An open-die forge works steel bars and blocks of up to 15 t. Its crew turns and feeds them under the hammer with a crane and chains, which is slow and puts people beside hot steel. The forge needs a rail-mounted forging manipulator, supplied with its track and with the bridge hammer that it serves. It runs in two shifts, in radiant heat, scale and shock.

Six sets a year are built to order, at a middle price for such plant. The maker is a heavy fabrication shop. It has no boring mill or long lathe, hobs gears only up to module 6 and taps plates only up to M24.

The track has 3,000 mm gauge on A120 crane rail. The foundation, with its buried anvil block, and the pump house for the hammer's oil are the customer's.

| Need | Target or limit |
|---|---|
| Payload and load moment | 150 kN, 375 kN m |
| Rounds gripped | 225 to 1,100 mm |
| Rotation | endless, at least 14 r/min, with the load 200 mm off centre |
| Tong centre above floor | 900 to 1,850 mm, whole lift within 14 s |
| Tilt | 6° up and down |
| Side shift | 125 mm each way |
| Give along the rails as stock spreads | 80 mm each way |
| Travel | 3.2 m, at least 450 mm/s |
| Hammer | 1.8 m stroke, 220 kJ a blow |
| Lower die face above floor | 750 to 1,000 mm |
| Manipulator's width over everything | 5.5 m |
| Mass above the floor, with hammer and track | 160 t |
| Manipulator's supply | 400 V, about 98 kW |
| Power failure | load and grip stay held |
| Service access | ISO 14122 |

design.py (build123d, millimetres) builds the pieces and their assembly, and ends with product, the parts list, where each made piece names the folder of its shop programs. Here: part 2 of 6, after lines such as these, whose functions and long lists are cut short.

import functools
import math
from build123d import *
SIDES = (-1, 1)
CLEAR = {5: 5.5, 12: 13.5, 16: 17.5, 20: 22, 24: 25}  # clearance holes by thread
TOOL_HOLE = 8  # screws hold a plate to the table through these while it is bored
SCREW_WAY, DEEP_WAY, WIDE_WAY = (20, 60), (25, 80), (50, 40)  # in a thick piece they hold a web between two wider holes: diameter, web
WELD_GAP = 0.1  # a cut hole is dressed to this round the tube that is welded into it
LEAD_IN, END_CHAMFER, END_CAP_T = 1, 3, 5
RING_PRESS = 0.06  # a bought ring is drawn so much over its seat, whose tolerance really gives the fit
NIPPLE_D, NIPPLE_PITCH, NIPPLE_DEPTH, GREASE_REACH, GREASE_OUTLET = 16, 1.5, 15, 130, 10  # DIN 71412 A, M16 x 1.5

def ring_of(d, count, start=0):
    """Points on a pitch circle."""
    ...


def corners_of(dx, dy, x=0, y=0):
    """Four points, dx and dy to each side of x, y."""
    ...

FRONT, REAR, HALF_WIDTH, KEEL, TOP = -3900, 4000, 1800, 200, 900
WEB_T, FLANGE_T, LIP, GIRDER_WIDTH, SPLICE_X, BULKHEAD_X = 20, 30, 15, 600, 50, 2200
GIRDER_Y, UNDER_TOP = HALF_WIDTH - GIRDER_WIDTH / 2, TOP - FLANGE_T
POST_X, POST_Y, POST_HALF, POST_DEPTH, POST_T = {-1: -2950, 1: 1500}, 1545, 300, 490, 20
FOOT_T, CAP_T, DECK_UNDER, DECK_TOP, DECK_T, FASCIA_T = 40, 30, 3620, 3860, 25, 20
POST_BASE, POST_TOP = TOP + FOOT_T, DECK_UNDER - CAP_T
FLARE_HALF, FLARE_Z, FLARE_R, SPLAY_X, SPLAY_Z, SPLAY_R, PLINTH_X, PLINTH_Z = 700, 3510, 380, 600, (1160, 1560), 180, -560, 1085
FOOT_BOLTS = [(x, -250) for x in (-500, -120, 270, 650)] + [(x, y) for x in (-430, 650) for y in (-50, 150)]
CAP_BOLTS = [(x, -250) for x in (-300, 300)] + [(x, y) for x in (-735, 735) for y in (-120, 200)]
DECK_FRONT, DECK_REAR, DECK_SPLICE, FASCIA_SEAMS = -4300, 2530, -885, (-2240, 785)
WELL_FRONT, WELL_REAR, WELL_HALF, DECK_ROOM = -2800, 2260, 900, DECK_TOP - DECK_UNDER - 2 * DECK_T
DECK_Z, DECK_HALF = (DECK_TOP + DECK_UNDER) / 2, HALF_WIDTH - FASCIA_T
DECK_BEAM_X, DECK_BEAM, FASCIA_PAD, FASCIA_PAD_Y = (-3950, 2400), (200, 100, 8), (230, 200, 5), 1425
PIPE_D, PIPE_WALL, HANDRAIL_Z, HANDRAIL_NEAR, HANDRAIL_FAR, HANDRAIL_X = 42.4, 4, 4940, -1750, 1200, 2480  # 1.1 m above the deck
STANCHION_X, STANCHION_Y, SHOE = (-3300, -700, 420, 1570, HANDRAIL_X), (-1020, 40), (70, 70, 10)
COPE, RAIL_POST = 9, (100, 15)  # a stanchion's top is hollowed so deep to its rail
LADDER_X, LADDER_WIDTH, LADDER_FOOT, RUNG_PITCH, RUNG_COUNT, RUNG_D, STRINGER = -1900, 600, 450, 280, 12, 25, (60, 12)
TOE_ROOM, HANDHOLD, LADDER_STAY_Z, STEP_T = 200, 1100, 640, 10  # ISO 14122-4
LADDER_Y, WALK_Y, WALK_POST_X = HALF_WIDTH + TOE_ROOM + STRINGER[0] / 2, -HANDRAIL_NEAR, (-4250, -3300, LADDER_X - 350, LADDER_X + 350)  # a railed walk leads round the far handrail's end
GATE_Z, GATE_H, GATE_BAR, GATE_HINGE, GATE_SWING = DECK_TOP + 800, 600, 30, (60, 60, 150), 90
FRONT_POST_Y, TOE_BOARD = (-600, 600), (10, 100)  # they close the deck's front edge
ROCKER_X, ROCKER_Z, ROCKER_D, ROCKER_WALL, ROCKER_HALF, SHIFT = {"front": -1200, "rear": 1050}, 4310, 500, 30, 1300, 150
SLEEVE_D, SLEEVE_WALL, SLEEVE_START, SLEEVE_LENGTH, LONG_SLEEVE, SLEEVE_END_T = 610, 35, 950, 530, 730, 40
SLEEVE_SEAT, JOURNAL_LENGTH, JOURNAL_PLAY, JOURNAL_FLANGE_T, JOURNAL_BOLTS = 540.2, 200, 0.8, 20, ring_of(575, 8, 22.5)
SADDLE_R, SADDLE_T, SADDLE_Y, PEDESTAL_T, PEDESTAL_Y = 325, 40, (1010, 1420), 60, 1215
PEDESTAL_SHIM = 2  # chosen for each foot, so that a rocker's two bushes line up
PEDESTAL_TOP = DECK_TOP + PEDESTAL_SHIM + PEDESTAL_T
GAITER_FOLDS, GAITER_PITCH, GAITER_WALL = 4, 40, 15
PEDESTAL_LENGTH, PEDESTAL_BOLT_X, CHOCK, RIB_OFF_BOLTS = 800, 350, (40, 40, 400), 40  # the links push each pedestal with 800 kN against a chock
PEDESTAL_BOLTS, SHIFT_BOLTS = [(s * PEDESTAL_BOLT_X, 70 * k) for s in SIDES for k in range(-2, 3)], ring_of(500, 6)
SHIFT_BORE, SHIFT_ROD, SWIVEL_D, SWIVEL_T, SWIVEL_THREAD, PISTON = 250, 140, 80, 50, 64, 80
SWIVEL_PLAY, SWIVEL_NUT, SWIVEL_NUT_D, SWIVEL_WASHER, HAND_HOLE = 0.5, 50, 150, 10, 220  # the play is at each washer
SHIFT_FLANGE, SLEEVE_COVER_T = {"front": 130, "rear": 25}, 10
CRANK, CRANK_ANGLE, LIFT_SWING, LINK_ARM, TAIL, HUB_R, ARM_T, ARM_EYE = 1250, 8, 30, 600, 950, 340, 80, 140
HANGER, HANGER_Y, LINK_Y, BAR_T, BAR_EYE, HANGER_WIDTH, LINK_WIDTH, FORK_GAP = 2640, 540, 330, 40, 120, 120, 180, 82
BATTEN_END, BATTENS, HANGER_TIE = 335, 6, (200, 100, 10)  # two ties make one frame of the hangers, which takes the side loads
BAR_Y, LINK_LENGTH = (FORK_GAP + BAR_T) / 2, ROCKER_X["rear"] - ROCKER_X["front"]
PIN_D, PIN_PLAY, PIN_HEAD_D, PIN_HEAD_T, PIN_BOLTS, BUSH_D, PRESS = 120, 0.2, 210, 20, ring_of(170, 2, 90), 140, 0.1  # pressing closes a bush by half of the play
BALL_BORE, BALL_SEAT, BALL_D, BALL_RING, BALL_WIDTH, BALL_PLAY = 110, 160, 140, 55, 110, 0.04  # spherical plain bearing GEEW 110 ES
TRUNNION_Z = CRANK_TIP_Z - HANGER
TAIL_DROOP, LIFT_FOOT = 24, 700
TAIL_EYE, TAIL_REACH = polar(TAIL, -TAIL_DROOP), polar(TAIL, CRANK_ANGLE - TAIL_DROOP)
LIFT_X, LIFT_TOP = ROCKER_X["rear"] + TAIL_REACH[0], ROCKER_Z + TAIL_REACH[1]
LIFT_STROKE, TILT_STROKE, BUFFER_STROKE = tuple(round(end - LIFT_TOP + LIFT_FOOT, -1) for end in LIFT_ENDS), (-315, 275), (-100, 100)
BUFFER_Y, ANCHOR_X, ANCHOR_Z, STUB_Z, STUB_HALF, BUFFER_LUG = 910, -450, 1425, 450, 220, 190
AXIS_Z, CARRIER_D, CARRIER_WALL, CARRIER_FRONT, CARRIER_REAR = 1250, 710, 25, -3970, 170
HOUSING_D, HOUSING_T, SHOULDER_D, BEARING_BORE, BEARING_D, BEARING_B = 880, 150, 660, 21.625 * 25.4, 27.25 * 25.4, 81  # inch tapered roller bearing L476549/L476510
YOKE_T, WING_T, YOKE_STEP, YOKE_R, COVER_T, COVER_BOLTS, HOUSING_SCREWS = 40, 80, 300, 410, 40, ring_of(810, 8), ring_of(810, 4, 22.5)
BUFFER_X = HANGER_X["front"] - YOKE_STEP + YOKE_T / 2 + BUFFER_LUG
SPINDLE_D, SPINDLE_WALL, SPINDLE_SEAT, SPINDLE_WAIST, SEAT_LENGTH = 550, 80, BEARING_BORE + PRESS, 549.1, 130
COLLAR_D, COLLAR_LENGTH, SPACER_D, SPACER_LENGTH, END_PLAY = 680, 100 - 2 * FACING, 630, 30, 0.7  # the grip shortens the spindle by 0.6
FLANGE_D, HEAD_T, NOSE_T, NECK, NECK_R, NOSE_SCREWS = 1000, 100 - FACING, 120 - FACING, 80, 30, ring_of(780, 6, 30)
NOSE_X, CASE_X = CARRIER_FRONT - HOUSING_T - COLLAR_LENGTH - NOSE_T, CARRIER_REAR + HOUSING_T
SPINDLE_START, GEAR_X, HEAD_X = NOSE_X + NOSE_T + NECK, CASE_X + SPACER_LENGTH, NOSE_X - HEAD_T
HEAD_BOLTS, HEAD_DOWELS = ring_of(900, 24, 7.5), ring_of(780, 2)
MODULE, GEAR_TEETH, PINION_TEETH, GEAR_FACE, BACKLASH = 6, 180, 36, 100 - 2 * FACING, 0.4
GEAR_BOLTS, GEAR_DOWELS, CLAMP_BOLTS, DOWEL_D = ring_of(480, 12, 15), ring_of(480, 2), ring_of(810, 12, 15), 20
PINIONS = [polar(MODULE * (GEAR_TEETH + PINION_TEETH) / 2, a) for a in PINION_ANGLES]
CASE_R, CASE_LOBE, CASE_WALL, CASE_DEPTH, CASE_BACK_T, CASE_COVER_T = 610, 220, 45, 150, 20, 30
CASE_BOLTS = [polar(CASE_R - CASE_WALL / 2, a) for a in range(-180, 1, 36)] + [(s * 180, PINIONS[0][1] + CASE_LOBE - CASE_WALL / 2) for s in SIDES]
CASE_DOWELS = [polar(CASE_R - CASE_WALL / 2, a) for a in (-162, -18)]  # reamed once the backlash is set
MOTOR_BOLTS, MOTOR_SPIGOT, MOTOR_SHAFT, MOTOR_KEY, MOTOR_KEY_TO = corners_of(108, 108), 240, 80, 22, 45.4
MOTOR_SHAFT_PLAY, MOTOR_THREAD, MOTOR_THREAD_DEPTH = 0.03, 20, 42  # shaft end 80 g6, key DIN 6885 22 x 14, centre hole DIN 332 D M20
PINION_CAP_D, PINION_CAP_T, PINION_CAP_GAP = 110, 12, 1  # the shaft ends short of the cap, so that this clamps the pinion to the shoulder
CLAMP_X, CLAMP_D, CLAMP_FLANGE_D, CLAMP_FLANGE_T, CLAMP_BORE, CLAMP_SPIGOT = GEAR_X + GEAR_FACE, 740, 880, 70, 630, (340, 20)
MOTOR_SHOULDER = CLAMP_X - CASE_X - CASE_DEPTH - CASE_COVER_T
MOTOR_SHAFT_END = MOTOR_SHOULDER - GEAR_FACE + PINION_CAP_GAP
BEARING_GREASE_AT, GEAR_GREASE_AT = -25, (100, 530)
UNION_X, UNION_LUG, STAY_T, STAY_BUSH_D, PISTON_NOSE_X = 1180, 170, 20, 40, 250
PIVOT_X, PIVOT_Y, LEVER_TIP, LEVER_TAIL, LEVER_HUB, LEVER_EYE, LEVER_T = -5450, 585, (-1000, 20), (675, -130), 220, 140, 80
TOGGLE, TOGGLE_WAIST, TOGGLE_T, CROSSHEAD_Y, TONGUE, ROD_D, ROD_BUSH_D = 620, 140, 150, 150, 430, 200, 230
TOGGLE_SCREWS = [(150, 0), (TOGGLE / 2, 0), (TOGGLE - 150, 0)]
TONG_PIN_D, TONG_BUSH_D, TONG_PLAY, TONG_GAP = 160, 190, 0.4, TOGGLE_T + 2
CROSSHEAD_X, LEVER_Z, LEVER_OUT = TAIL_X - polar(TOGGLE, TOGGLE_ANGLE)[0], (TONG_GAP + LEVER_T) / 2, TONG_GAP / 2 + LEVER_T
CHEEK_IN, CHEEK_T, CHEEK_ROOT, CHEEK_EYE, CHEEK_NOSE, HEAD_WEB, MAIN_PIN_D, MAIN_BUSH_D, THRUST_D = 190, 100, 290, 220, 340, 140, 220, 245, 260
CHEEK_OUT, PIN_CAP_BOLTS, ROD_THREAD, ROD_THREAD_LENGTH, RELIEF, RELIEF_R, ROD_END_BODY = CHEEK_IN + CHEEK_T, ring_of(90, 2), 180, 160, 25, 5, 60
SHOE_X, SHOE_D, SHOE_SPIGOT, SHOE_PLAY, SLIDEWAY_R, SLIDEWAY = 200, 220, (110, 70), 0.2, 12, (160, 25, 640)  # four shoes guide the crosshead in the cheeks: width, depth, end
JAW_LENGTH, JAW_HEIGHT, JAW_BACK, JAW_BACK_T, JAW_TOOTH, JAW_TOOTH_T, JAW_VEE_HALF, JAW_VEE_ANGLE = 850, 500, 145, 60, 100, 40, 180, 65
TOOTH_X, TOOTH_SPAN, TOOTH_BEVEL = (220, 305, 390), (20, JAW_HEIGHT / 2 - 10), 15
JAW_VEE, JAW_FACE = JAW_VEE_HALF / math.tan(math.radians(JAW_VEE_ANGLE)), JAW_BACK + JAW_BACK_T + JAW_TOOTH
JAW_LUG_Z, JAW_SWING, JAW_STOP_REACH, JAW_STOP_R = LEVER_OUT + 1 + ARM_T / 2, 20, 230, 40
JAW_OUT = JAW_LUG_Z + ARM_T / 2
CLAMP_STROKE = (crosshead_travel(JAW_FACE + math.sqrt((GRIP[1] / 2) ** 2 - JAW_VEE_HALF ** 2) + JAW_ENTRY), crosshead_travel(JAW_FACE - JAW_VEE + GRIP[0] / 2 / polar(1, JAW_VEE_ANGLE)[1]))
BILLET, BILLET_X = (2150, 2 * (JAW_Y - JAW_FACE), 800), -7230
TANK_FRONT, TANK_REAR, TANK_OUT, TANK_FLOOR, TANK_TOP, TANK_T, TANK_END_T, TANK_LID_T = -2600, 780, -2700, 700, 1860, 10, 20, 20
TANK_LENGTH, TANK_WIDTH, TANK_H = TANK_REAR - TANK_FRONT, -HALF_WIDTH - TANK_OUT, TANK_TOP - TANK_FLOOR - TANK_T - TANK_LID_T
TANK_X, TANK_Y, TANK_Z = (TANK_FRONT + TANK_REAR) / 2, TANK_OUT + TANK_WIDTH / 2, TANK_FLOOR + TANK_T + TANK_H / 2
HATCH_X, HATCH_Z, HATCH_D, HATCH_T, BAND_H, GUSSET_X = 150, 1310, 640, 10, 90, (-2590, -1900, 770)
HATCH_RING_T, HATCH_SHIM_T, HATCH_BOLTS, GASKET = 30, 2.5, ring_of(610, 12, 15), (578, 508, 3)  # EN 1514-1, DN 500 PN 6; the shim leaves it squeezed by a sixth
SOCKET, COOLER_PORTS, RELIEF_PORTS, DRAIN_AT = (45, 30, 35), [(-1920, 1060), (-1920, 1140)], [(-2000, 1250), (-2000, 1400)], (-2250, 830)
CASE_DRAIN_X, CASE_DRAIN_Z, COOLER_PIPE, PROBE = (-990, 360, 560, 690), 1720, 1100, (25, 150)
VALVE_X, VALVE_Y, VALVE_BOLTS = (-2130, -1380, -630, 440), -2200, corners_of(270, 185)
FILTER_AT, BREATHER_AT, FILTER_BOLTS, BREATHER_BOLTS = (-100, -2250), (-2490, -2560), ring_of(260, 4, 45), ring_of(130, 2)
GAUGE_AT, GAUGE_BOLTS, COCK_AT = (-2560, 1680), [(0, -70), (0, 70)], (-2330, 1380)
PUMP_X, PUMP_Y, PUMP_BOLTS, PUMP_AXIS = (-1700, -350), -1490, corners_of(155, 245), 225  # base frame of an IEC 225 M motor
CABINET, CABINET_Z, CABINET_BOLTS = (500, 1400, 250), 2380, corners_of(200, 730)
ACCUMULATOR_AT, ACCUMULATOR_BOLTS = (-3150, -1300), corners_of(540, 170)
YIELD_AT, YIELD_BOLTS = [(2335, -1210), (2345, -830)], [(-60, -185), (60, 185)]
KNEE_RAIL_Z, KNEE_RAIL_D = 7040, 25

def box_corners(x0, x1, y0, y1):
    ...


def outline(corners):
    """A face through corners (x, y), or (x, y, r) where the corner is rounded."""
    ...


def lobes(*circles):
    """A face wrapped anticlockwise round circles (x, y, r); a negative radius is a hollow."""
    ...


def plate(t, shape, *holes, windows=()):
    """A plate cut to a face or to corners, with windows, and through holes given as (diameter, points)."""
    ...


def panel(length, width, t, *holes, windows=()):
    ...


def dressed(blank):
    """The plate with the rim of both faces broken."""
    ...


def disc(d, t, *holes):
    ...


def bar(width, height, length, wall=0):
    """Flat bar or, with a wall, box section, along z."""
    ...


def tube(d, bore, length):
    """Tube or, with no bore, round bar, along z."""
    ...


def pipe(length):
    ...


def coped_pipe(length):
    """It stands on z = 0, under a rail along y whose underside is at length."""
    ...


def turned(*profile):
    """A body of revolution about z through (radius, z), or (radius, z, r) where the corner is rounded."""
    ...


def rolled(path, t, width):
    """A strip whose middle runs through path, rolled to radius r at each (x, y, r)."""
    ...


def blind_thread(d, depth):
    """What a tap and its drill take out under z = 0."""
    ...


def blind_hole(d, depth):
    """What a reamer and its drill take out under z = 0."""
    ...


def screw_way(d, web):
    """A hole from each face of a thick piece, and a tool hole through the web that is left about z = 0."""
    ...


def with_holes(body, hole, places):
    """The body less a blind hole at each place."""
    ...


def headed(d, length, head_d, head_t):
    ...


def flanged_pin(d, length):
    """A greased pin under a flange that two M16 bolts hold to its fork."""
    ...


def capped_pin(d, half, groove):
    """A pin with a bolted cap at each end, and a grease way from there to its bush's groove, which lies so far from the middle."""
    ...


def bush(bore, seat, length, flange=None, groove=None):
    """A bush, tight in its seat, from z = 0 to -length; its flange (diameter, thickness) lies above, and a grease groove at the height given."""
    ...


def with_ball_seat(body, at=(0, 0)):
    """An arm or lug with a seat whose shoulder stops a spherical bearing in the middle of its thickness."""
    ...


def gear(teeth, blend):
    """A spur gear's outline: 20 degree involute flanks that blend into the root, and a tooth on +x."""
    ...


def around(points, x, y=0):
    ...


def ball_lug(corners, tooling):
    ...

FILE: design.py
# Posts
def make_post_cheek():
    return plate(POST_T, [(PLINTH_X, POST_BASE), (SPLAY_X, POST_BASE), (SPLAY_X, SPLAY_Z[0], SPLAY_R + POST_T), (POST_HALF, SPLAY_Z[1], SPLAY_R), (POST_HALF, FLARE_Z, FLARE_R), (FLARE_HALF, FLARE_Z), (FLARE_HALF, POST_TOP),
                          (-FLARE_HALF, POST_TOP), (-FLARE_HALF, FLARE_Z), (-POST_HALF, FLARE_Z, FLARE_R), (-POST_HALF, PLINTH_Z, 20), (PLINTH_X, PLINTH_Z)])


def make_post_cheek_drilled():
    cheek = make_post_cheek()
    with BuildPart() as part:
        add(cheek)
        with Locations(*around(CABINET_BOLTS, 0, CABINET_Z)):
            Hole(8)
    return part.part


WALL_X, WALL_Z, WALL_R, SPLAY_DROP = POST_HALF - POST_T / 2, FLARE_Z + POST_T / 2, FLARE_R + POST_T / 2, 3.4
POST_WALL = [(-WALL_X, POST_BASE), (-WALL_X, WALL_Z, WALL_R), (-FLARE_HALF, WALL_Z)]
SPLAYED_WALL = [(SPLAY_X - POST_T / 2, POST_BASE), (SPLAY_X - POST_T / 2, SPLAY_Z[0] - SPLAY_DROP, SPLAY_R + POST_T / 2), (WALL_X, SPLAY_Z[1] - SPLAY_DROP, SPLAY_R + POST_T / 2), (WALL_X, WALL_Z, WALL_R), (FLARE_HALF, WALL_Z)]


def make_post_wall():
    return rolled(POST_WALL, POST_T, POST_DEPTH - 2 * POST_T)


def make_post_splayed_wall():
    return rolled(SPLAYED_WALL, POST_T, POST_DEPTH - 2 * POST_T)


def make_post_foot():
    return plate(FOOT_T, box_corners(PLINTH_X - 20, BULKHEAD_X - POST_X[1], -GIRDER_WIDTH / 2, GIRDER_WIDTH / 2), (CLEAR[24], FOOT_BOLTS))


def make_post_cap():
    return panel(2 * FLARE_HALF + 160, GIRDER_WIDTH, CAP_T, (CLEAR[24], CAP_BOLTS))


# Deck: four plates above, four below, each half of the width, with the well cut out
def deck_plate(end, *holes):
    outer, well = (DECK_FRONT + FASCIA_T, WELL_FRONT) if end < 0 else (DECK_REAR - FASCIA_T, WELL_REAR)
    return plate(DECK_T, [(outer, 0), (well, 0), (well, WELL_HALF, 30), (DECK_SPLICE, WELL_HALF), (DECK_SPLICE, DECK_HALF), (outer, DECK_HALF)], *holes)


def pedestal_holes(end):
    return [p for x in ROCKER_X.values() for p in around(PEDESTAL_BOLTS, x, PEDESTAL_Y) if (p[0] - DECK_SPLICE) * end > 0]


def make_deck_sole_front():
    return deck_plate(-1, (24, around(CAP_BOLTS, POST_X[-1], GIRDER_Y)))


def make_deck_sole_rear():
    return deck_plate(1, (24, around(CAP_BOLTS, POST_X[1], GIRDER_Y)))


def make_deck_top_front():
    return deck_plate(-1, (24, pedestal_holes(-1)), (16, around(ACCUMULATOR_BOLTS, ACCUMULATOR_AT[0], -ACCUMULATOR_AT[1])))


def make_deck_top_rear():
    return deck_plate(1, (24, pedestal_holes(1)), (16, [(x + a, -y - b) for x, y in YIELD_AT for a, b in YIELD_BOLTS]))


def make_well_side():
    return panel((WELL_REAR - WELL_FRONT) / 2, DECK_ROOM, FASCIA_T)


def make_well_end():
    return panel(2 * DECK_HALF, DECK_ROOM, FASCIA_T)


def make_deck_rib():
    return panel(DECK_HALF - WELL_HALF - FASCIA_T, DECK_ROOM, FASCIA_T)


def fascia(length):
    return panel(length, DECK_TOP - DECK_UNDER, FASCIA_T)


def make_fascia_front():
    return fascia(FASCIA_SEAMS[0] - DECK_FRONT)


def make_fascia_middle():
    return fascia(FASCIA_SEAMS[1] - FASCIA_SEAMS[0])


def make_fascia_rear():
    return fascia(DECK_REAR - FASCIA_SEAMS[1])


def make_fascia_end():
    return fascia(2 * DECK_HALF)


def make_fascia_pad():
    return panel(*FASCIA_PAD)


def make_deck_beam():
    return bar(*DECK_BEAM[:2], 2 * GIRDER_Y, DECK_BEAM[2])


def make_deck_beam_cap():
    return panel(DECK_BEAM[0] - 6, DECK_BEAM[1] - 6, END_CAP_T)


def make_handrail_cap():
    return disc(PIPE_D, END_CAP_T)


def make_stanchion_shoe():
    return panel(*SHOE)


def make_stanchion():
    return coped_pipe(HANDRAIL_Z - PIPE_D / 2 - DECK_TOP - SHOE[2])


def make_rail_post():
    half, rail = RAIL_POST[0] / 2, HANDRAIL_Z - DECK_TOP
    return dressed(plate(RAIL_POST[1], box_corners(-half, half, 0, rail - 1), (PIPE_D, [(0, rail)])))


def make_side_handrail():
    return pipe((HANDRAIL_X + PIPE_D / 2 - DECK_FRONT) / 2)


def make_far_handrail():
    return pipe(HANDRAIL_X - STANCHION_X[0] + PIPE_D)


def make_walk_rail():
    return pipe(WALK_POST_X[2] - WALK_POST_X[0] + PIPE_D)


def make_landing_rail():
    return pipe(LADDER_Y - HANDRAIL_FAR - PIPE_D / 2)


def make_end_handrail():
    return pipe(HANDRAIL_FAR - HANDRAIL_NEAR - PIPE_D)


def make_front_handrail():
    return pipe(2 * WALK_Y - PIPE_D)


def make_front_knee_rail():
    return tube(KNEE_RAIL_D, 0, 2 * WALK_Y - PIPE_D)


def make_front_toe_board():
    return bar(*TOE_BOARD, 2 * HALF_WIDTH)


def make_ladder_stringer():
    return bar(STRINGER[1], STRINGER[0], DECK_TOP + HANDHOLD - LADDER_FOOT)


def make_ladder_rung():
    return tube(RUNG_D, 0, LADDER_WIDTH)


def make_ladder_stay():
    return bar(STRINGER[1], STRINGER[0], TOE_ROOM + LIP)


def make_ladder_step():
    """It bridges the gap to the deck, and holds the stringers."""
    half = [(LADDER_WIDTH / 2 + 60, 0), (LADDER_WIDTH / 2 + 60, TOE_ROOM), (LADDER_WIDTH / 2, TOE_ROOM), (LADDER_WIDTH / 2, TOE_ROOM + STRINGER[0])]
    return dressed(plate(STEP_T, half + [(-x, y) for x, y in half[::-1]]))


def make_gate_hinge():
    """Its spring shuts the gate; the leaf leaves it through a slot whose ends are the stops."""
    with BuildPart() as hinge:
        Box(*GATE_HINGE)
        Cylinder(GATE_BAR / 2 + 0.05, GATE_HINGE[2] - 29.8, mode=Mode.SUBTRACT)
        with BuildSketch():
            Polygon((0, -GATE_BAR / 2), (50, -GATE_BAR / 2), (50, 50), (-GATE_BAR / 2, 50), (-GATE_BAR / 2, 0), align=None)
        extrude(amount=GATE_BAR / 2 + 0.1, both=True, mode=Mode.SUBTRACT)
    return hinge.part


def make_gate_leaf():
    start, end = GATE_HINGE[0], LADDER_WIDTH - GATE_HINGE[0] / 2 - 10
    with BuildPart() as leaf:
        Cylinder(GATE_BAR / 2, GATE_HINGE[2] - 30)
        Box(end - 5, GATE_BAR, GATE_BAR, align=(Align.MIN, Align.CENTER, Align.CENTER))
        with BuildSketch(Plane.XZ):
            with Locations(((start + end) / 2, 0)):
                RectangleRounded(end - start, GATE_H, 60)
                RectangleRounded(end - start - 2 * GATE_BAR, GATE_H - 2 * GATE_BAR, 60 - GATE_BAR, mode=Mode.SUBTRACT)
        extrude(amount=GATE_BAR / 2, both=True)
    return leaf.part


# Rockers: x of an arm runs to the rear, as the rocker lies at half lift
def make_rocker_tube():
    """Rocker and spindle are ground from peeled tube, since no lathe is so long."""
    return tube(ROCKER_D - JOURNAL_PLAY, ROCKER_D - 2 * ROCKER_WALL, 2 * ROCKER_HALF)


def make_swivel_plate():
    return disc(ROCKER_D - 2 * ROCKER_WALL - 2 * WELD_GAP, SWIVEL_T, (SWIVEL_D, [(0, 0)]), (TOOL_HOLE, ring_of(300, 3)))


ARM_BORE = ROCKER_D - JOURNAL_PLAY + 2 * WELD_GAP


def rocker_arm(shape, tooling, *bores):
    return plate(ARM_T, shape, (ARM_BORE, [(0, 0)]), (TOOL_HOLE, tooling), *bores)


def crank(*bores):
    return rocker_arm(lobes((0, 0, HUB_R), (-CRANK, 0, ARM_EYE)), [(-1050, 100), (-1050, -100), (295, 0)], *bores)


def make_crank():
    return crank((BUSH_D, [(-CRANK, 0)]))


def make_rear_crank():
    return with_ball_seat(crank(), (-CRANK, 0))


def make_link_arm():
    return rocker_arm(lobes((0, 0, HUB_R), (0, -LINK_ARM, ARM_EYE)), [(-120, -430), (120, -430), (0, 295)], (BUSH_D, [(0, -LINK_ARM)]))


def make_tail_crank():
    shape = lobes((0, 0, HUB_R), (0, -LINK_ARM, ARM_EYE), (410, -640, -200), (*TAIL_EYE, ARM_EYE))
    return with_ball_seat(rocker_arm(shape, [(-120, -430), (690, -170), (640, -350), (-210, 210)], (BUSH_D, [(0, -LINK_ARM)])), TAIL_EYE)


def make_lifting_lug():
    with BuildSketch() as saddle:
        Circle(ARM_BORE / 2)
    return plate(BAR_T, [(-120, 200), (120, 200), (120, 700, 30), (-120, 700, 30)], (60, [(0, 480)]), windows=[saddle.sketch])


def make_pedestal_foot():
    return panel(PEDESTAL_LENGTH, SLEEVE_LENGTH, PEDESTAL_T, (CLEAR[24], PEDESTAL_BOLTS))


def make_pedestal_shim():
    return panel(PEDESTAL_LENGTH, SLEEVE_LENGTH, PEDESTAL_SHIM, (CLEAR[24] + 5, PEDESTAL_BOLTS))


def make_pedestal_chock():
    """It is driven up to the foot and welded once the rocker is lined up."""
    return bar(*CHOCK)


def make_pedestal_saddle():
    foot = PEDESTAL_TOP - ROCKER_Z
    return plate(SADDLE_T, lobes((0, 0, SADDLE_R + 15), (-330, foot + 10, 10), (330, foot + 10, 10)), (SLEEVE_D + 2 * WELD_GAP, [(0, 0)]))


def sleeve(length):
    """From its inner end outward along z; the bush's seat is honed once the pedestal is welded."""
    bore = SLEEVE_D / 2 - SLEEVE_WALL
    body = turned((SLEEVE_SEAT / 2, 0), (SLEEVE_D / 2, 0), (SLEEVE_D / 2, length), (bore, length), (bore, JOURNAL_LENGTH), (SLEEVE_SEAT / 2, JOURNAL_LENGTH))
    return with_holes(body, blind_thread(12, 25), [Plane((x, y, 0), z_dir=(0, 0, -1)) for x, y in JOURNAL_BOLTS])


def make_pedestal_sleeve():
    return sleeve(SLEEVE_LENGTH)


def make_long_sleeve():
    return sleeve(LONG_SLEEVE)


def make_sleeve_band():
    return disc(2 * SADDLE_R, SADDLE_T, (SLEEVE_D + 2 * WELD_GAP, [(0, 0)]))


def make_rocker_gaiter():
    """It keeps scale off the journal. Its cuff is 1 % under the bush's flange, and its lip runs clear of the rocker."""
    cuff, start = 0.99 * SLEEVE_D / 2, -JOURNAL_FLANGE_T - 10
    inside = [(cuff, 0), (cuff, start)] + [(cuff - 30 * (k % 2), start - k * GAITER_PITCH / 2) for k in range(1, 2 * GAITER_FOLDS)]
    lip, end = ROCKER_D / 2 + 1, inside[-1][1]
    return turned(*inside, (lip, end), (lip, end - GAITER_WALL), (inside[-1][0] + GAITER_WALL, end - GAITER_WALL), *[(r + GAITER_WALL, z) for r, z in inside[::-1]])


def make_sleeve_end():
    """On the far side its hole takes the tube spanner for the swivel nut."""
    return disc(SLEEVE_D - 20, SLEEVE_END_T, (HAND_HOLE, [(0, 0)]), (24, SHIFT_BOLTS))


def make_sleeve_cover():
    """It keeps hands from the sliding rocker, and lets the air pass."""
    return disc(SLEEVE_D - 60, SLEEVE_COVER_T, (CLEAR[24], SHIFT_BOLTS), (10, ring_of(160, 12)))


def make_journal_bush():
    r, bore = (SLEEVE_SEAT + RING_PRESS) / 2, ROCKER_D / 2
    body = turned((bore, END_CHAMFER - JOURNAL_FLANGE_T), (bore + END_CHAMFER, -JOURNAL_FLANGE_T), (SLEEVE_D / 2, -JOURNAL_FLANGE_T), (SLEEVE_D / 2, 0), (r, 0),
                  (r, JOURNAL_LENGTH - END_CHAMFER), (r - END_CHAMFER, JOURNAL_LENGTH), (bore, JOURNAL_LENGTH))
    with BuildPart() as journal:
        add(body)
        with Locations(*JOURNAL_BOLTS):
            Hole(CLEAR[12] / 2)
    return journal.part


def shift_barrel(flange, *outside):
    """From its flange outward along z."""
    top = 40 + 2 * SHIFT + PISTON
    body = turned((SHIFT_ROD / 2 + 0.05, 0), *outside, (0, top), (SHIFT_BORE / 2, top), (SHIFT_BORE / 2, 40), (SHIFT_ROD / 2 + 0.05, 40))
    with BuildPart() as barrel:
        add(body)
        with Locations(*[(x, y, flange) for x, y in SHIFT_BOLTS]):
            Hole(CLEAR[24] / 2, flange + 1)
    return barrel.part


def make_front_shift_barrel():
    t = SHIFT_FLANGE["front"]
    body = shift_barrel(t, (285, 0), (285, t, 20), (205, t), (205, 400), (225, 400), (225, 470, 25), (150, 470), (150, 610, 50), (80, 610), (80, 700, 30), (0, 700))
    with BuildPart() as barrel:
        add(body)
        with Locations((0, 230, 330), (0, -170, 540)):
            Box(150, 120, 130)
        with Locations((200, 110, 300)):
            Cylinder(60, 120, rotation=(0, 90, 0))
    return barrel.part


def make_rear_shift_barrel():
    t = SHIFT_FLANGE["rear"]
    return shift_barrel(t, (280, 0), (280, t), (200, t), (200, 200), (190, 200), (190, 460, 30), (110, 460), (110, 500, 15), (60, 500), (60, 740, 15), (0, 740))


SWIVEL_GAP, SWIVEL_NECK = SWIVEL_WASHER + SWIVEL_PLAY, SWIVEL_T + 2 * (SWIVEL_WASHER + SWIVEL_PLAY)


def shift_rod(sleeve_length):
    """Its shoulder is at z = 0; the swivel plate turns on its neck between two thrust washers, under a nut."""
    piston = SLEEVE_START + sleeve_length + SLEEVE_END_T + 40 + SHIFT - ROCKER_HALF - SWIVEL_GAP
    neck, r = -SWIVEL_NECK, SHIFT_BORE / 2 - 0.05
    return turned((0, neck - 55), (SWIVEL_THREAD / 2, neck - 55), (SWIVEL_THREAD / 2, neck), (SWIVEL_D / 2 - 0.05, neck), (SWIVEL_D / 2 - 0.05, 0), (SHIFT_ROD / 2, 0), (SHIFT_ROD / 2, piston), (r, piston), (r, piston + PISTON), (0, piston + PISTON))


def make_front_shift_rod():
    return shift_rod(LONG_SLEEVE)


def make_rear_shift_rod():
    return shift_rod(SLEEVE_LENGTH)


def make_swivel_nut():
    return tube(SWIVEL_NUT_D, SWIVEL_THREAD, SWIVEL_NUT)


def make_swivel_washer():
    return tube(SWIVEL_NUT_D, SWIVEL_D + 0.2, SWIVEL_WASHER)


# Hangers, links and cylinders
def two_eyes(length, width, eye):
    """From the eye at the origin along x, with a waist between."""
    neck, rise = 150, width / 2 + 150
    run = math.sqrt((eye + neck + 10) ** 2 - rise ** 2)
    return lobes((0, 0, eye), (run, -rise, -neck), (length - run, -rise, -neck), (length, 0, eye), (length - run, rise, -neck), (run, rise, -neck))


def eye_bar(length, width):
    """Each eye is tapped for its pin's flange."""
    return plate(BAR_T, two_eyes(length, width, BAR_EYE), (PIN_D, [(0, 0), (length, 0)]), (16, around(PIN_BOLTS, 0) + around(PIN_BOLTS, length)),
                 (TOOL_HOLE, [(x, y) for x in (120, length - 120) for y in (-35, 35)]))


def make_hanger_bar():
    return eye_bar(HANGER, HANGER_WIDTH)


def make_link_bar():
    return eye_bar(LINK_LENGTH, LINK_WIDTH)


def make_bar_spacer():
    return bar(150, 60, FORK_GAP)


def make_hanger_tie():
    return bar(*HANGER_TIE[:2], 2 * (HANGER_Y - BAR_Y) - BAR_T, HANGER_TIE[2])


def make_grease_nipple():
    body = turned((0, -8), (NIPPLE_D / 2, -8), (NIPPLE_D / 2, 0), (2.5, 0), (2.5, 9), (3.25, 11), (2, 14), (0, 14))
    with BuildPart() as nipple:
        add(body)
        with BuildSketch():
            RegularPolygon(8.5, 6, major_radius=False)
        extrude(amount=5)
    return nipple.part


def make_link_pin():
    return flanged_pin(PIN_D - PIN_PLAY, FORK_GAP + 2 * BAR_T)


def make_ball_pin():
    return flanged_pin(BALL_BORE - BALL_PLAY, BALL_WIDTH + 2 * BAR_T)


def make_link_bush():
    return bush(PIN_D, BUSH_D, ARM_T, groove=-ARM_T / 2)


def make_ball_outer():
    with BuildPart() as ring:
        Cylinder((BALL_SEAT + RING_PRESS) / 2, BALL_RING)
        chamfer(ring.edges().filter_by(GeomType.CIRCLE), LEAD_IN)
        Sphere(BALL_D / 2 + 0.05, mode=Mode.SUBTRACT)
    return ring.part


def make_ball_inner():
    with BuildPart() as ring:
        Sphere(BALL_D / 2)
        Cylinder(BALL_BORE / 2 + 5, BALL_WIDTH)
        Hole(BALL_BORE / 2)
    return ring.part


CLEVIS_THROAT, CLEVIS_ROOT = 320, 380


def with_clevis(body):
    """A cylinder's part, turned about z, laid along x behind a fork whose pin is the z axis."""
    with BuildPart() as part:
        with BuildSketch():
            Circle(BAR_EYE)
            Rectangle(CLEVIS_ROOT, 2 * BAR_EYE - 60, align=(Align.MIN, Align.CENTER))
        extrude(amount=BALL_WIDTH / 2 + BAR_T, both=True)
        Box(2 * CLEVIS_THROAT, 2 * BAR_EYE + 10, BALL_WIDTH, mode=Mode.SUBTRACT)
        Hole(BALL_BORE / 2)
        with Locations(*PIN_BOLTS):
            Hole(8)
        add(body, rotation=(0, 90, 0))
    return part.part


def cylinder_barrel(d, bore, rod, stroke, length):
    """The barrel ends at length; the piston runs just under its gland."""
    gland = length - 120
    floor = gland - PISTON - (stroke[1] - stroke[0])
    body = turned((0, CLEVIS_ROOT), (d / 2, CLEVIS_ROOT), (d / 2, gland), (d / 2 + 12, gland), (d / 2 + 12, length), (rod / 2 + 0.05, length), (rod / 2 + 0.05, gland), (bore / 2, gland), (bore / 2, floor), (0, floor))
    return with_clevis(body)


def cylinder_rod(bore, rod, stroke, barrel, span):
    piston = span - barrel + 120 + stroke[1]
    body = turned((0, CLEVIS_ROOT), (rod / 2, CLEVIS_ROOT), (rod / 2, piston), (bore / 2 - 0.05, piston), (bore / 2 - 0.05, piston + PISTON), (0, piston + PISTON))
    return with_clevis(body)


LIFT_BARREL, TILT_BARREL, BUFFER_BARREL = 2000, 1250, 850
BUFFER_SPAN, BUFFER_ANGLE = math.hypot(ANCHOR_X - BUFFER_X, ANCHOR_Z - AXIS_Z), math.degrees(math.atan2(ANCHOR_Z - AXIS_Z, ANCHOR_X - BUFFER_X))


def make_lift_barrel():
    return cylinder_barrel(300, 250, 125, LIFT_STROKE, LIFT_BARREL)


def make_lift_rod():
    return cylinder_rod(250, 125, LIFT_STROKE, LIFT_BARREL, LIFT_TOP - LIFT_FOOT)


def make_tilt_barrel():
    return cylinder_barrel(220, 180, 100, TILT_STROKE, TILT_BARREL)


def make_tilt_rod():
    return cylinder_rod(180, 100, TILT_STROKE, TILT_BARREL, HANGER)


def make_buffer_barrel():
    return cylinder_barrel(160, 125, 80, BUFFER_STROKE, BUFFER_BARREL)


def make_buffer_rod():
    return cylinder_rod(125, 80, BUFFER_STROKE, BUFFER_BARREL, BUFFER_SPAN)


# Carrier
def make_carrier_tube():
    return tube(CARRIER_D, CARRIER_D - 2 * CARRIER_WALL, CARRIER_REAR - CARRIER_FRONT)


def yoke(t, tip=0, tip_half=0):
    edge = HANGER_Y + ARM_T / 2 + 20
    half = [(230, -YOKE_R), (edge, -270)] + ([(tip, -tip_half), (tip, tip_half)] if tip else []) + [(edge, 270), (230, YOKE_R)]
    return plate(t, half + [(-x, y) for x, y in half[::-1]], (CARRIER_D + 2 * WELD_GAP, [(0, 0)]))


def make_carrier_yoke():
    return yoke(YOKE_T)


def make_winged_yoke():
    return yoke(WING_T, BUFFER_Y + ARM_T / 2 + 20, 200)


def carrier_lug(*bores):
    half, top = YOKE_STEP - YOKE_T / 2, TRUNNION_Z - AXIS_Z + ARM_EYE
    return plate(ARM_T, [(-half, -240), (half, -240), (half, 240), (80, top, 100), (-80, top, 100), (-half, 240)], (TOOL_HOLE, corners_of(210, 180)), *bores)


def make_trunnion_lug():
    return carrier_lug((BUSH_D, [(0, TRUNNION_Z - AXIS_Z)]))


def make_tilt_lug():
    return with_ball_seat(carrier_lug(), (0, TRUNNION_Z - AXIS_Z))


def make_buffer_lug():
    return ball_lug([(-BUFFER_LUG, -180), (ARM_EYE, -125, 110), (ARM_EYE, 125, 110), (-BUFFER_LUG, 180)], [(-150, -130), (-150, 130), (110, 0)])


def housing():
    blank = disc(HOUSING_D, HOUSING_T, (SHOULDER_D, [(0, 0)]))
    with BuildPart() as ring:
        add(blank)
        with Locations((0, 0, HOUSING_T / 2)):
            Hole(BEARING_D / 2, BEARING_B)
    return with_holes(ring.part, screw_way(*SCREW_WAY), HOUSING_SCREWS)


def make_rear_housing():
    return housing()


def make_front_housing():
    """Grease goes in behind the cup, and out through the rollers."""
    blank = with_holes(housing(), blind_thread(16, 35), [(x, y, HOUSING_T / 2) for x, y in COVER_BOLTS])
    with BuildPart() as ring:
        add(blank)
        with Locations(Plane((0, HOUSING_D / 2, BEARING_GREASE_AT), z_dir=(0, 1, 0))):
            Hole(GREASE_OUTLET / 2, HOUSING_D / 2)
    return ring.part


def make_front_cover():
    """The cone passes through it on the spindle."""
    return disc(HOUSING_D - 10, COVER_T, (COLLAR_D + 10, [(0, 0)]), (CLEAR[16], COVER_BOLTS))


RACE = (318, 332)  # the cup's radius at its back and at its front


def make_spindle_cup():
    r = (BEARING_D + RING_PRESS) / 2
    return turned((RACE[0], -BEARING_B), (r, -BEARING_B, 6), (r, -2), (RACE[1], -2))


def make_spindle_cone():
    """It is warmed and shrunk onto its seat."""
    r, (small, large) = BEARING_BORE / 2, (race - 0.05 for race in RACE)
    return turned((r, 4 - BEARING_B, 3), (small + (large - small) * 4 / (BEARING_B - 2), 4 - BEARING_B), (large, -2), (SPACER_D / 2, -2), (SPACER_D / 2, 0), (r, 0, 6))


def make_scale_seal():
    """It is sold a tenth under the collar and is drawn 2 % under, with its lip pressed 3 into the cover."""
    r, free = COLLAR_D / 2, 0.98 * COLLAR_D / 2
    return turned((free, -18), (r + 24, -18), (r + 24, 14), (r + 12, 14), (r + 26, 28), (r + 16, 28), (r, 15), (free, 15))


def case_shape(inset):
    return lobes((0, 0, CASE_R - inset), *[(x, y, CASE_LOBE - inset) for x, y in PINIONS])


def make_case_back():
    return plate(CASE_BACK_T, case_shape(0), (HOUSING_D + 2 * WELD_GAP, [(0, 0)]))


def make_case_wall():
    wall = plate(CASE_DEPTH, case_shape(0), windows=[case_shape(CASE_WALL)])
    wall = with_holes(wall, blind_hole(DOWEL_D, 55), [(x, y, CASE_DEPTH / 2) for x, y in CASE_DOWELS])
    return with_holes(wall, blind_thread(16, 35), [(x, y, CASE_DEPTH / 2) for x, y in CASE_BOLTS])


def make_case_cover():
    return plate(CASE_COVER_T, case_shape(0), (CLAMP_FLANGE_D + 4, [(0, 0)]), (MOTOR_SPIGOT, PINIONS), (CLEAR[16], CASE_BOLTS), (DOWEL_D, CASE_DOWELS),
                 (20, [p for x, y in PINIONS for p in around(MOTOR_BOLTS, x, y)]), (TOOL_HOLE, [(50, 680), (-500, 150), (500, 150), (0, -520)]), (GREASE_OUTLET, [GEAR_GREASE_AT]))


def make_union_stay():
    face, end = CASE_X + CASE_DEPTH + CASE_COVER_T, UNION_X + 50
    return plate(STAY_T, [(face, 470), (end - 100, 470, 30), (end - 100, UNION_LUG - 45), (end, UNION_LUG - 45), (end, 540, 60), (face, 620)], (STAY_BUSH_D, [(UNION_X, UNION_LUG)]))


def make_stay_bush():
    """It keeps the union from turning and lets it follow the cylinder's run-out; it is 2 % over its hole."""
    return tube(1.02 * STAY_BUSH_D, CLEAR[16], STAY_T)


# Spindle and its drive
def make_spindle():
    """It has a seat at each end, and a waist that the front cone passes freely."""
    half, bore = (GEAR_X - SPINDLE_START) / 2, SPINDLE_D / 2 - SPINDLE_WALL
    end = [(SPINDLE_WAIST / 2, half - SEAT_LENGTH), (SPINDLE_SEAT / 2, half - SEAT_LENGTH), (SPINDLE_SEAT / 2, half), (bore, half)]
    body = with_holes(turned(*[(r, -z) for r, z in end[::-1]], *end), blind_thread(24, 50), [(x, y, half) for x, y in GEAR_BOLTS])
    return with_holes(body, blind_hole(DOWEL_D, 45), [(x, y, half) for x, y in GEAR_DOWELS])


def make_spindle_flange():
    """Its neck is butt-welded to the spindle through the whole wall, and the weld is ground flush with the seat."""
    bore, neck = SPINDLE_D / 2 - SPINDLE_WALL, SPINDLE_SEAT / 2
    flange = turned((bore, 0), (FLANGE_D / 2, 0), (FLANGE_D / 2, NOSE_T), (neck, NOSE_T, NECK_R), (neck, NOSE_T + NECK), (bore, NOSE_T + NECK))
    flange = with_holes(flange, screw_way(*SCREW_WAY), [(x, y, NOSE_T / 2) for x, y in NOSE_SCREWS])
    flange = with_holes(flange, blind_hole(DOWEL_D, 45), [Plane((x, y, 0), z_dir=(0, 0, -1)) for x, y in HEAD_DOWELS])
    return with_holes(flange, blind_thread(24, 50), [Plane((x, y, 0), z_dir=(0, 0, -1)) for x, y in HEAD_BOLTS])


def make_spindle_collar():
    """It is bored out to clear the neck's radius."""
    blank = disc(COLLAR_D, COLLAR_LENGTH, (SPINDLE_D, [(0, 0)]), (TOOL_HOLE + 1, ring_of(COLLAR_D - 30, 4)))
    with BuildPart() as collar:
        add(blank)
        with Locations((0, 0, COLLAR_LENGTH / 2)):
            Hole(SPINDLE_D / 2 + NECK_R, NECK_R)
    return collar.part


def make_gear_spacer():
    """Its faces are ground to suit each carrier, so that the bearings keep 0.1 of end play under the full grip."""
    return disc(SPACER_D, SPACER_LENGTH - END_PLAY, (SPINDLE_D, [(0, 0)]), (TOOL_HOLE, ring_of(SPACER_D - 30, 4)))


def make_ring_gear():
    blank = plate(GEAR_FACE, gear(GEAR_TEETH, 1.2), (CLEAR[24], GEAR_BOLTS), (DOWEL_D, GEAR_DOWELS), (TOOL_HOLE + 1, ring_of(660, 4)))
    with BuildPart() as wheel:
        add(blank)
        with Locations((0, 0, GEAR_FACE / 2)):
            CounterBoreHole(CLAMP_SPIGOT[0] / 2 - 10, CLAMP_SPIGOT[0] / 2, CLAMP_SPIGOT[1] + 2)
    return with_holes(wheel.part, blind_thread(24, 50), [(x, y, GEAR_FACE / 2) for x, y in CLAMP_BOLTS])


def make_pinion():
    return plate(GEAR_FACE, gear(PINION_TEETH, 2), (MOTOR_SHAFT, [(0, 0)]), windows=[box_corners(0, MOTOR_KEY_TO, -MOTOR_KEY / 2, MOTOR_KEY / 2)])


def make_dowel():
    return turned((0, 0), (DOWEL_D / 2 - 2, 0), (DOWEL_D / 2, 2), (DOWEL_D / 2, 78), (DOWEL_D / 2 - 2, 80), (0, 80))


def make_pinion_cap():
    """Its bolt is tightened to 100 N m, with threadlocker; the key carries the torque."""
    return disc(PINION_CAP_D, PINION_CAP_T, (CLEAR[MOTOR_THREAD], [(0, 0)]))

def make_turn_motor():
    body = turned((0, 150), (60, 150), (60, -25), (MOTOR_SPIGOT / 2 - 0.05, -25), (MOTOR_SPIGOT / 2 - 0.05, 0), (180, 0), (180, 30), (120, 30), (120, 150), (175, 170), (175, 300, 20), (110, 300), (110, 390, 15), (0, 390))
    with BuildPart() as motor:
        add(body)
        with Locations(*[(x, y, 30) for x, y in MOTOR_BOLTS]):
            Hole(CLEAR[20] / 2, 31)
    return motor.part


def make_turn_motor_shaft():
    end, r = MOTOR_SHAFT_END, (MOTOR_SHAFT - MOTOR_SHAFT_PLAY) / 2
    body = turned((0, end), (r - LEAD_IN, end), (r, end + LEAD_IN), (r, MOTOR_SHOULDER), (59.95, MOTOR_SHOULDER), (59.95, 149.9), (0, 149.9))
    with BuildPart() as shaft:
        add(body)
        with Locations((MOTOR_KEY_TO - 7.4, 0, MOTOR_SHOULDER - GEAR_FACE / 2)):
            Box(14, MOTOR_KEY, GEAR_FACE - 10)
    return with_holes(shaft.part, blind_thread(MOTOR_THREAD, MOTOR_THREAD_DEPTH), [Plane((0, 0, end), z_dir=(0, 0, -1))])


CLAMP_ROOM, CLAMP_PISTON, CLAMP_ROD = 90, 120, 280


def make_clamp_barrel():
    end, tail = CLAMP_ROOM + CLAMP_PISTON + CLAMP_STROKE[1] - CLAMP_STROKE[0], UNION_X - CLAMP_X
    spigot, nose = CLAMP_SPIGOT[0] / 2 - 0.03, -CLAMP_SPIGOT[1]
    body = turned((CLAMP_ROD / 2 + 0.05, nose), (spigot - END_CHAMFER, nose), (spigot, nose + END_CHAMFER), (spigot, 22), (280, 22), (280, 0),
                  (CLAMP_FLANGE_D / 2, 0), (CLAMP_FLANGE_D / 2, CLAMP_FLANGE_T), (CLAMP_D / 2, CLAMP_FLANGE_T), (CLAMP_D / 2, end + 80, 20), (70, end + 80), (70, tail - 100), (50, tail - 100), (50, tail + 100),
                  (70, tail + 100), (70, tail + 120), (0, tail + 120), (0, end), (CLAMP_BORE / 2, end), (CLAMP_BORE / 2, CLAMP_ROOM), (CLAMP_ROD / 2 + 0.05, CLAMP_ROOM))
    with BuildPart() as barrel:
        add(body)
        with Locations(*CLAMP_BOLTS):
            Hole(CLEAR[24] / 2)
    return barrel.part


def make_clamp_piston():
    nose, face, r = PISTON_NOSE_X - CLAMP_X, CLAMP_ROOM - CLAMP_STROKE[0], CLAMP_BORE / 2 - 0.05
    floor = nose + ROD_THREAD_LENGTH + 10
    return turned((0, floor), (ROD_THREAD / 2, floor), (ROD_THREAD / 2, nose), (CLAMP_ROD / 2, nose), (CLAMP_ROD / 2, face), (r, face), (r, face + CLAMP_PISTON), (0, face + CLAMP_PISTON))


def make_rotary_union():
    with BuildPart() as union:
        Cylinder(110, 199.8)
        with Locations((STAY_T / 2 + 15, 150)):
            Box(30, 110, 80)
        Hole(50.05)
        with Locations(Plane((0, UNION_LUG, 0), z_dir=(1, 0, 0))):
            Hole(8)
    return union.part


# Tongs
def make_head_flange():
    blank = disc(FLANGE_D, HEAD_T, (ROD_D + 6, [(0, 0)]), (CLEAR[24], HEAD_BOLTS), (DOWEL_D, HEAD_DOWELS), (TOOL_HOLE + 1, ring_of(340, 4, 45)))
    with BuildPart() as flange:
        add(blank)
        with Locations((0, 0, HEAD_T / 2)):
            Hole(ROD_BUSH_D / 2, ARM_T)
    return flange.part


GREASE_WINDOWS = (50, [(CROSSHEAD_X + CLAMP_STROKE[0] - PIVOT_X, s * CROSSHEAD_Y) for s in SIDES])


def make_head_cheek():
    """Its slideway takes the load's weight off the rod when one jaw is under the other. With the tongs open, the crosshead's pins are greased through it."""
    root, (width, depth, end) = HEAD_X - PIVOT_X, SLIDEWAY
    half = [(root, CHEEK_ROOT), (root - 350, CHEEK_ROOT, 400), (90, PIVOT_Y + CHEEK_EYE, 250), (-CHEEK_EYE, PIVOT_Y + CHEEK_EYE, 180), (-CHEEK_NOSE, 200, 100)]
    blank = plate(CHEEK_T, half + [(c[0], -c[1], *c[2:]) for c in half[::-1]], (MAIN_PIN_D, [(0, s * PIVOT_Y) for s in SIDES]), (TOOL_HOLE + 1, corners_of(330, 200, 500)), GREASE_WINDOWS)
    way = outline([(-CHEEK_NOSE, -width / 2), (end, -width / 2, SLIDEWAY_R), (end, width / 2, SLIDEWAY_R), (-CHEEK_NOSE, width / 2)])
    with BuildPart() as cheek:
        add(blank)
        with BuildSketch(Plane.XY.offset(CHEEK_T / 2)):
            add(way)
        extrude(amount=-depth, mode=Mode.SUBTRACT)
    return cheek.part


def make_head_web():
    return panel(HEAD_WEB, 2 * CHEEK_IN, BAR_T)


def make_head_rib():
    return plate(BAR_T, [(0, 0), (0, 100), (-100, 100), (-750, 15), (-750, 0)])


def make_rod_bush():
    return bush(ROD_D, ROD_BUSH_D, ARM_T)


def make_tong_bush():
    return bush(TONG_PIN_D, TONG_BUSH_D, TOGGLE_T / 2, groove=-TOGGLE_T / 4)


def make_main_pin():
    return capped_pin(MAIN_PIN_D, CHEEK_OUT, LEVER_OUT)


def make_jaw_pin():
    return capped_pin(TONG_PIN_D, JAW_OUT, LEVER_OUT - TOGGLE_T / 4)


def make_pin_cap():
    return disc(MAIN_PIN_D + 40, PIN_HEAD_T, (30, [(0, 0)]), (CLEAR[16], PIN_CAP_BOLTS))


def make_main_bush():
    return bush(MAIN_PIN_D, MAIN_BUSH_D, LEVER_T, (THRUST_D, CHEEK_IN - LEVER_OUT - 1), groove=0)


def make_lever_plate():
    """A nose before the jaw's pin and a heel behind it stop the jaw's back."""
    seat = Vector(JAW_STOP_REACH, JAW_STOP_R - JAW_BACK).rotate(Axis.Z, JAW_SWING)
    nose, heel = ((LEVER_TIP[0] + s * seat.X, LEVER_TIP[1] + seat.Y, JAW_STOP_R) for s in SIDES)
    tip, hub = (*LEVER_TIP, LEVER_EYE), (0, 0, LEVER_HUB)
    shape = lobes((*LEVER_TAIL, LEVER_EYE), hub, (-520, 180, LEVER_EYE), tip, nose, tip, heel, (-490, -310, -350), hub)
    return plate(LEVER_T, shape, (MAIN_BUSH_D, [(0, 0)]), (TONG_PIN_D, [LEVER_TAIL]), (TONG_BUSH_D, [LEVER_TIP]), (TOOL_HOLE, [(-1180, 10), (-520, 230), (-180, -40), (300, 50), (300, -170)]))


def make_lever_spacer():
    return bar(300, 120, TONG_GAP)


def make_tong_pin():
    return capped_pin(TONG_PIN_D, LEVER_OUT, TOGGLE_T / 4)


def make_toggle_link():
    """Its waist clears the pull rod when the tongs are wide open."""
    link = plate(TOGGLE_T, two_eyes(TOGGLE, TOGGLE_WAIST, LEVER_EYE), (TONG_BUSH_D, [(0, 0), (TOGGLE, 0)]))
    return with_holes(link, screw_way(*SCREW_WAY), TOGGLE_SCREWS)


def make_crosshead_plate():
    edge = CROSSHEAD_Y + LEVER_EYE
    half = [(TONGUE, ROD_D / 2), (330, ROD_D / 2, 100), (50, edge, 130), (-150, edge, 130), (-SHOE_X - SHOE_D / 2, 80, 60)]
    return plate(LEVER_T, half + [(c[0], -c[1], *c[2:]) for c in half[::-1]], (TONG_PIN_D, [(0, s * CROSSHEAD_Y) for s in SIDES]), (SHOE_SPIGOT[0], [(s * SHOE_X, 0) for s in SIDES]),
                 (TOOL_HOLE, [(-160, -130), (-160, 130), (350, 0)]))


def make_guide_shoe():
    """Its spigot is pressed into the crosshead, and its flats run in the cheek."""
    body = headed(SHOE_SPIGOT[0] + RING_PRESS, SHOE_SPIGOT[1], SHOE_D, CHEEK_IN + SLIDEWAY[1] - LEVER_OUT - 1)
    with BuildPart() as shoe:
        add(body)
        Box(SHOE_D + 2, SLIDEWAY[0] - 2 * SHOE_PLAY, SHOE_D, mode=Mode.INTERSECT)
    return shoe.part


def make_crosshead_block():
    return bar(150, ROD_D, TONG_GAP)


def make_pull_rod():
    """Both of its ends are butt-welded through the whole section, tempered, ground flush and tested; the grip gives it 112 MPa."""
    return tube(ROD_D - TONG_PLAY, 0, PISTON_NOSE_X - ROD_END_BODY - CROSSHEAD_X - TONGUE)


def make_rod_end():
    """M180 x 4 above a rounded relief; the piston is screwed home against its shoulder, with threadlocker."""
    r, major, end = (ROD_D - TONG_PLAY) / 2 - 1, ROD_THREAD / 2, ROD_THREAD_LENGTH
    return turned((0, -ROD_END_BODY), (r, -ROD_END_BODY), (r, 0), (major - RELIEF_R, 0, RELIEF_R), (major - RELIEF_R, RELIEF - RELIEF_R, RELIEF_R), (major, RELIEF), (major, end - 3), (major - 3, end), (0, end))


def make_jaw_lug():
    """Two of them straddle the lever, far enough apart to carry the load moment."""
    half = [(JAW_LENGTH / 2 - 45, -JAW_BACK), (JAW_LENGTH / 2 - 45, 35 - JAW_BACK), (75, ARM_EYE, 115)]
    return plate(ARM_T, half + [(-c[0], *c[1:]) for c in half[::-1]], (TONG_PIN_D, [(0, 0)]), (TOOL_HOLE, [(-200, -85), (200, -85), (0, 110)]))


def make_jaw_back():
    return panel(JAW_LENGTH, JAW_HEIGHT, JAW_BACK_T)


TOOTH_RIDGE = [(TOOTH_SPAN[1], JAW_TOOTH), (JAW_VEE_HALF, JAW_TOOTH), (TOOTH_SPAN[0], JAW_TOOTH - JAW_VEE * (1 - TOOTH_SPAN[0] / JAW_VEE_HALF))]


def make_jaw_tooth():
    """Half of a vee, bevelled from both faces to a ridge that bites into hot steel."""
    blank = plate(JAW_TOOTH_T, [(TOOTH_SPAN[0], 0), (TOOTH_SPAN[1], 0), *TOOTH_RIDGE])
    with BuildPart() as tooth:
        add(blank)
        chamfer(tooth.edges().filter_by(lambda edge: edge.bounding_box().size.X > 1 and edge.center().Y > 1), TOOTH_BEVEL)
    return tooth.part


def make_billet():
    with BuildPart() as billet:
        Box(*BILLET)
        fillet(billet.edges(), 60)
    return billet.part


# Tank
def make_tank_floor():
    return panel(TANK_LENGTH, TANK_WIDTH, TANK_T)


def make_tank_face():
    return panel(TANK_LENGTH, TANK_H, TANK_T, (GASKET[1], [(HATCH_X - TANK_X, HATCH_Z - TANK_Z)]))


def make_tank_back():
    return panel(TANK_LENGTH, TANK_H, TANK_T, (SUCTION_BORE, [(x + SUCTION_AT - TANK_X, TOP + PUMP_AXIS - TANK_Z) for x in PUMP_X]), (SOCKET[1], [(x - TANK_X, CASE_DRAIN_Z - TANK_Z) for x in CASE_DRAIN_X]))


def tank_end(*holes):
    """Holes by y and z; what screws in under the oil is set in thread sealant."""
    return panel(TANK_WIDTH - 2 * TANK_T, TANK_H, TANK_END_T, *[(d, around(points, -TANK_Y, -TANK_Z)) for d, points in holes])


def make_tank_front_end():
    return tank_end((SOCKET[1], RELIEF_PORTS), (20, [DRAIN_AT]))


def make_tank_rear_end():
    return tank_end((SOCKET[1], COOLER_PORTS), (12, around(GAUGE_BOLTS, *GAUGE_AT)), (PROBE[0], [GAUGE_AT]), (20, [COCK_AT]))


def make_tank_baffle():
    return panel(TANK_WIDTH - 2 * TANK_T, TANK_H - 350, TANK_T, (150, [(0, -280)]))


def make_cooler_pipe():
    """It lets the cooled oil out far from the cooler's suction."""
    return pipe(COOLER_PIPE)


def make_tank_lid():
    return dressed(plate(TANK_LID_T, box_corners(TANK_FRONT - 10, TANK_REAR + 10, TANK_OUT - 10, -HALF_WIDTH), (100, [FILTER_AT]), (70, [BREATHER_AT]),
                         (16, [p for x in VALVE_X for p in around(VALVE_BOLTS, x, VALVE_Y)] + around(FILTER_BOLTS, *FILTER_AT)), (12, around(BREATHER_BOLTS, *BREATHER_AT))))


def make_hatch_ring():
    return with_holes(disc(HATCH_D, HATCH_RING_T, (GASKET[1], [(0, 0)])), blind_thread(12, 16), [(x, y, HATCH_RING_T / 2) for x, y in HATCH_BOLTS])
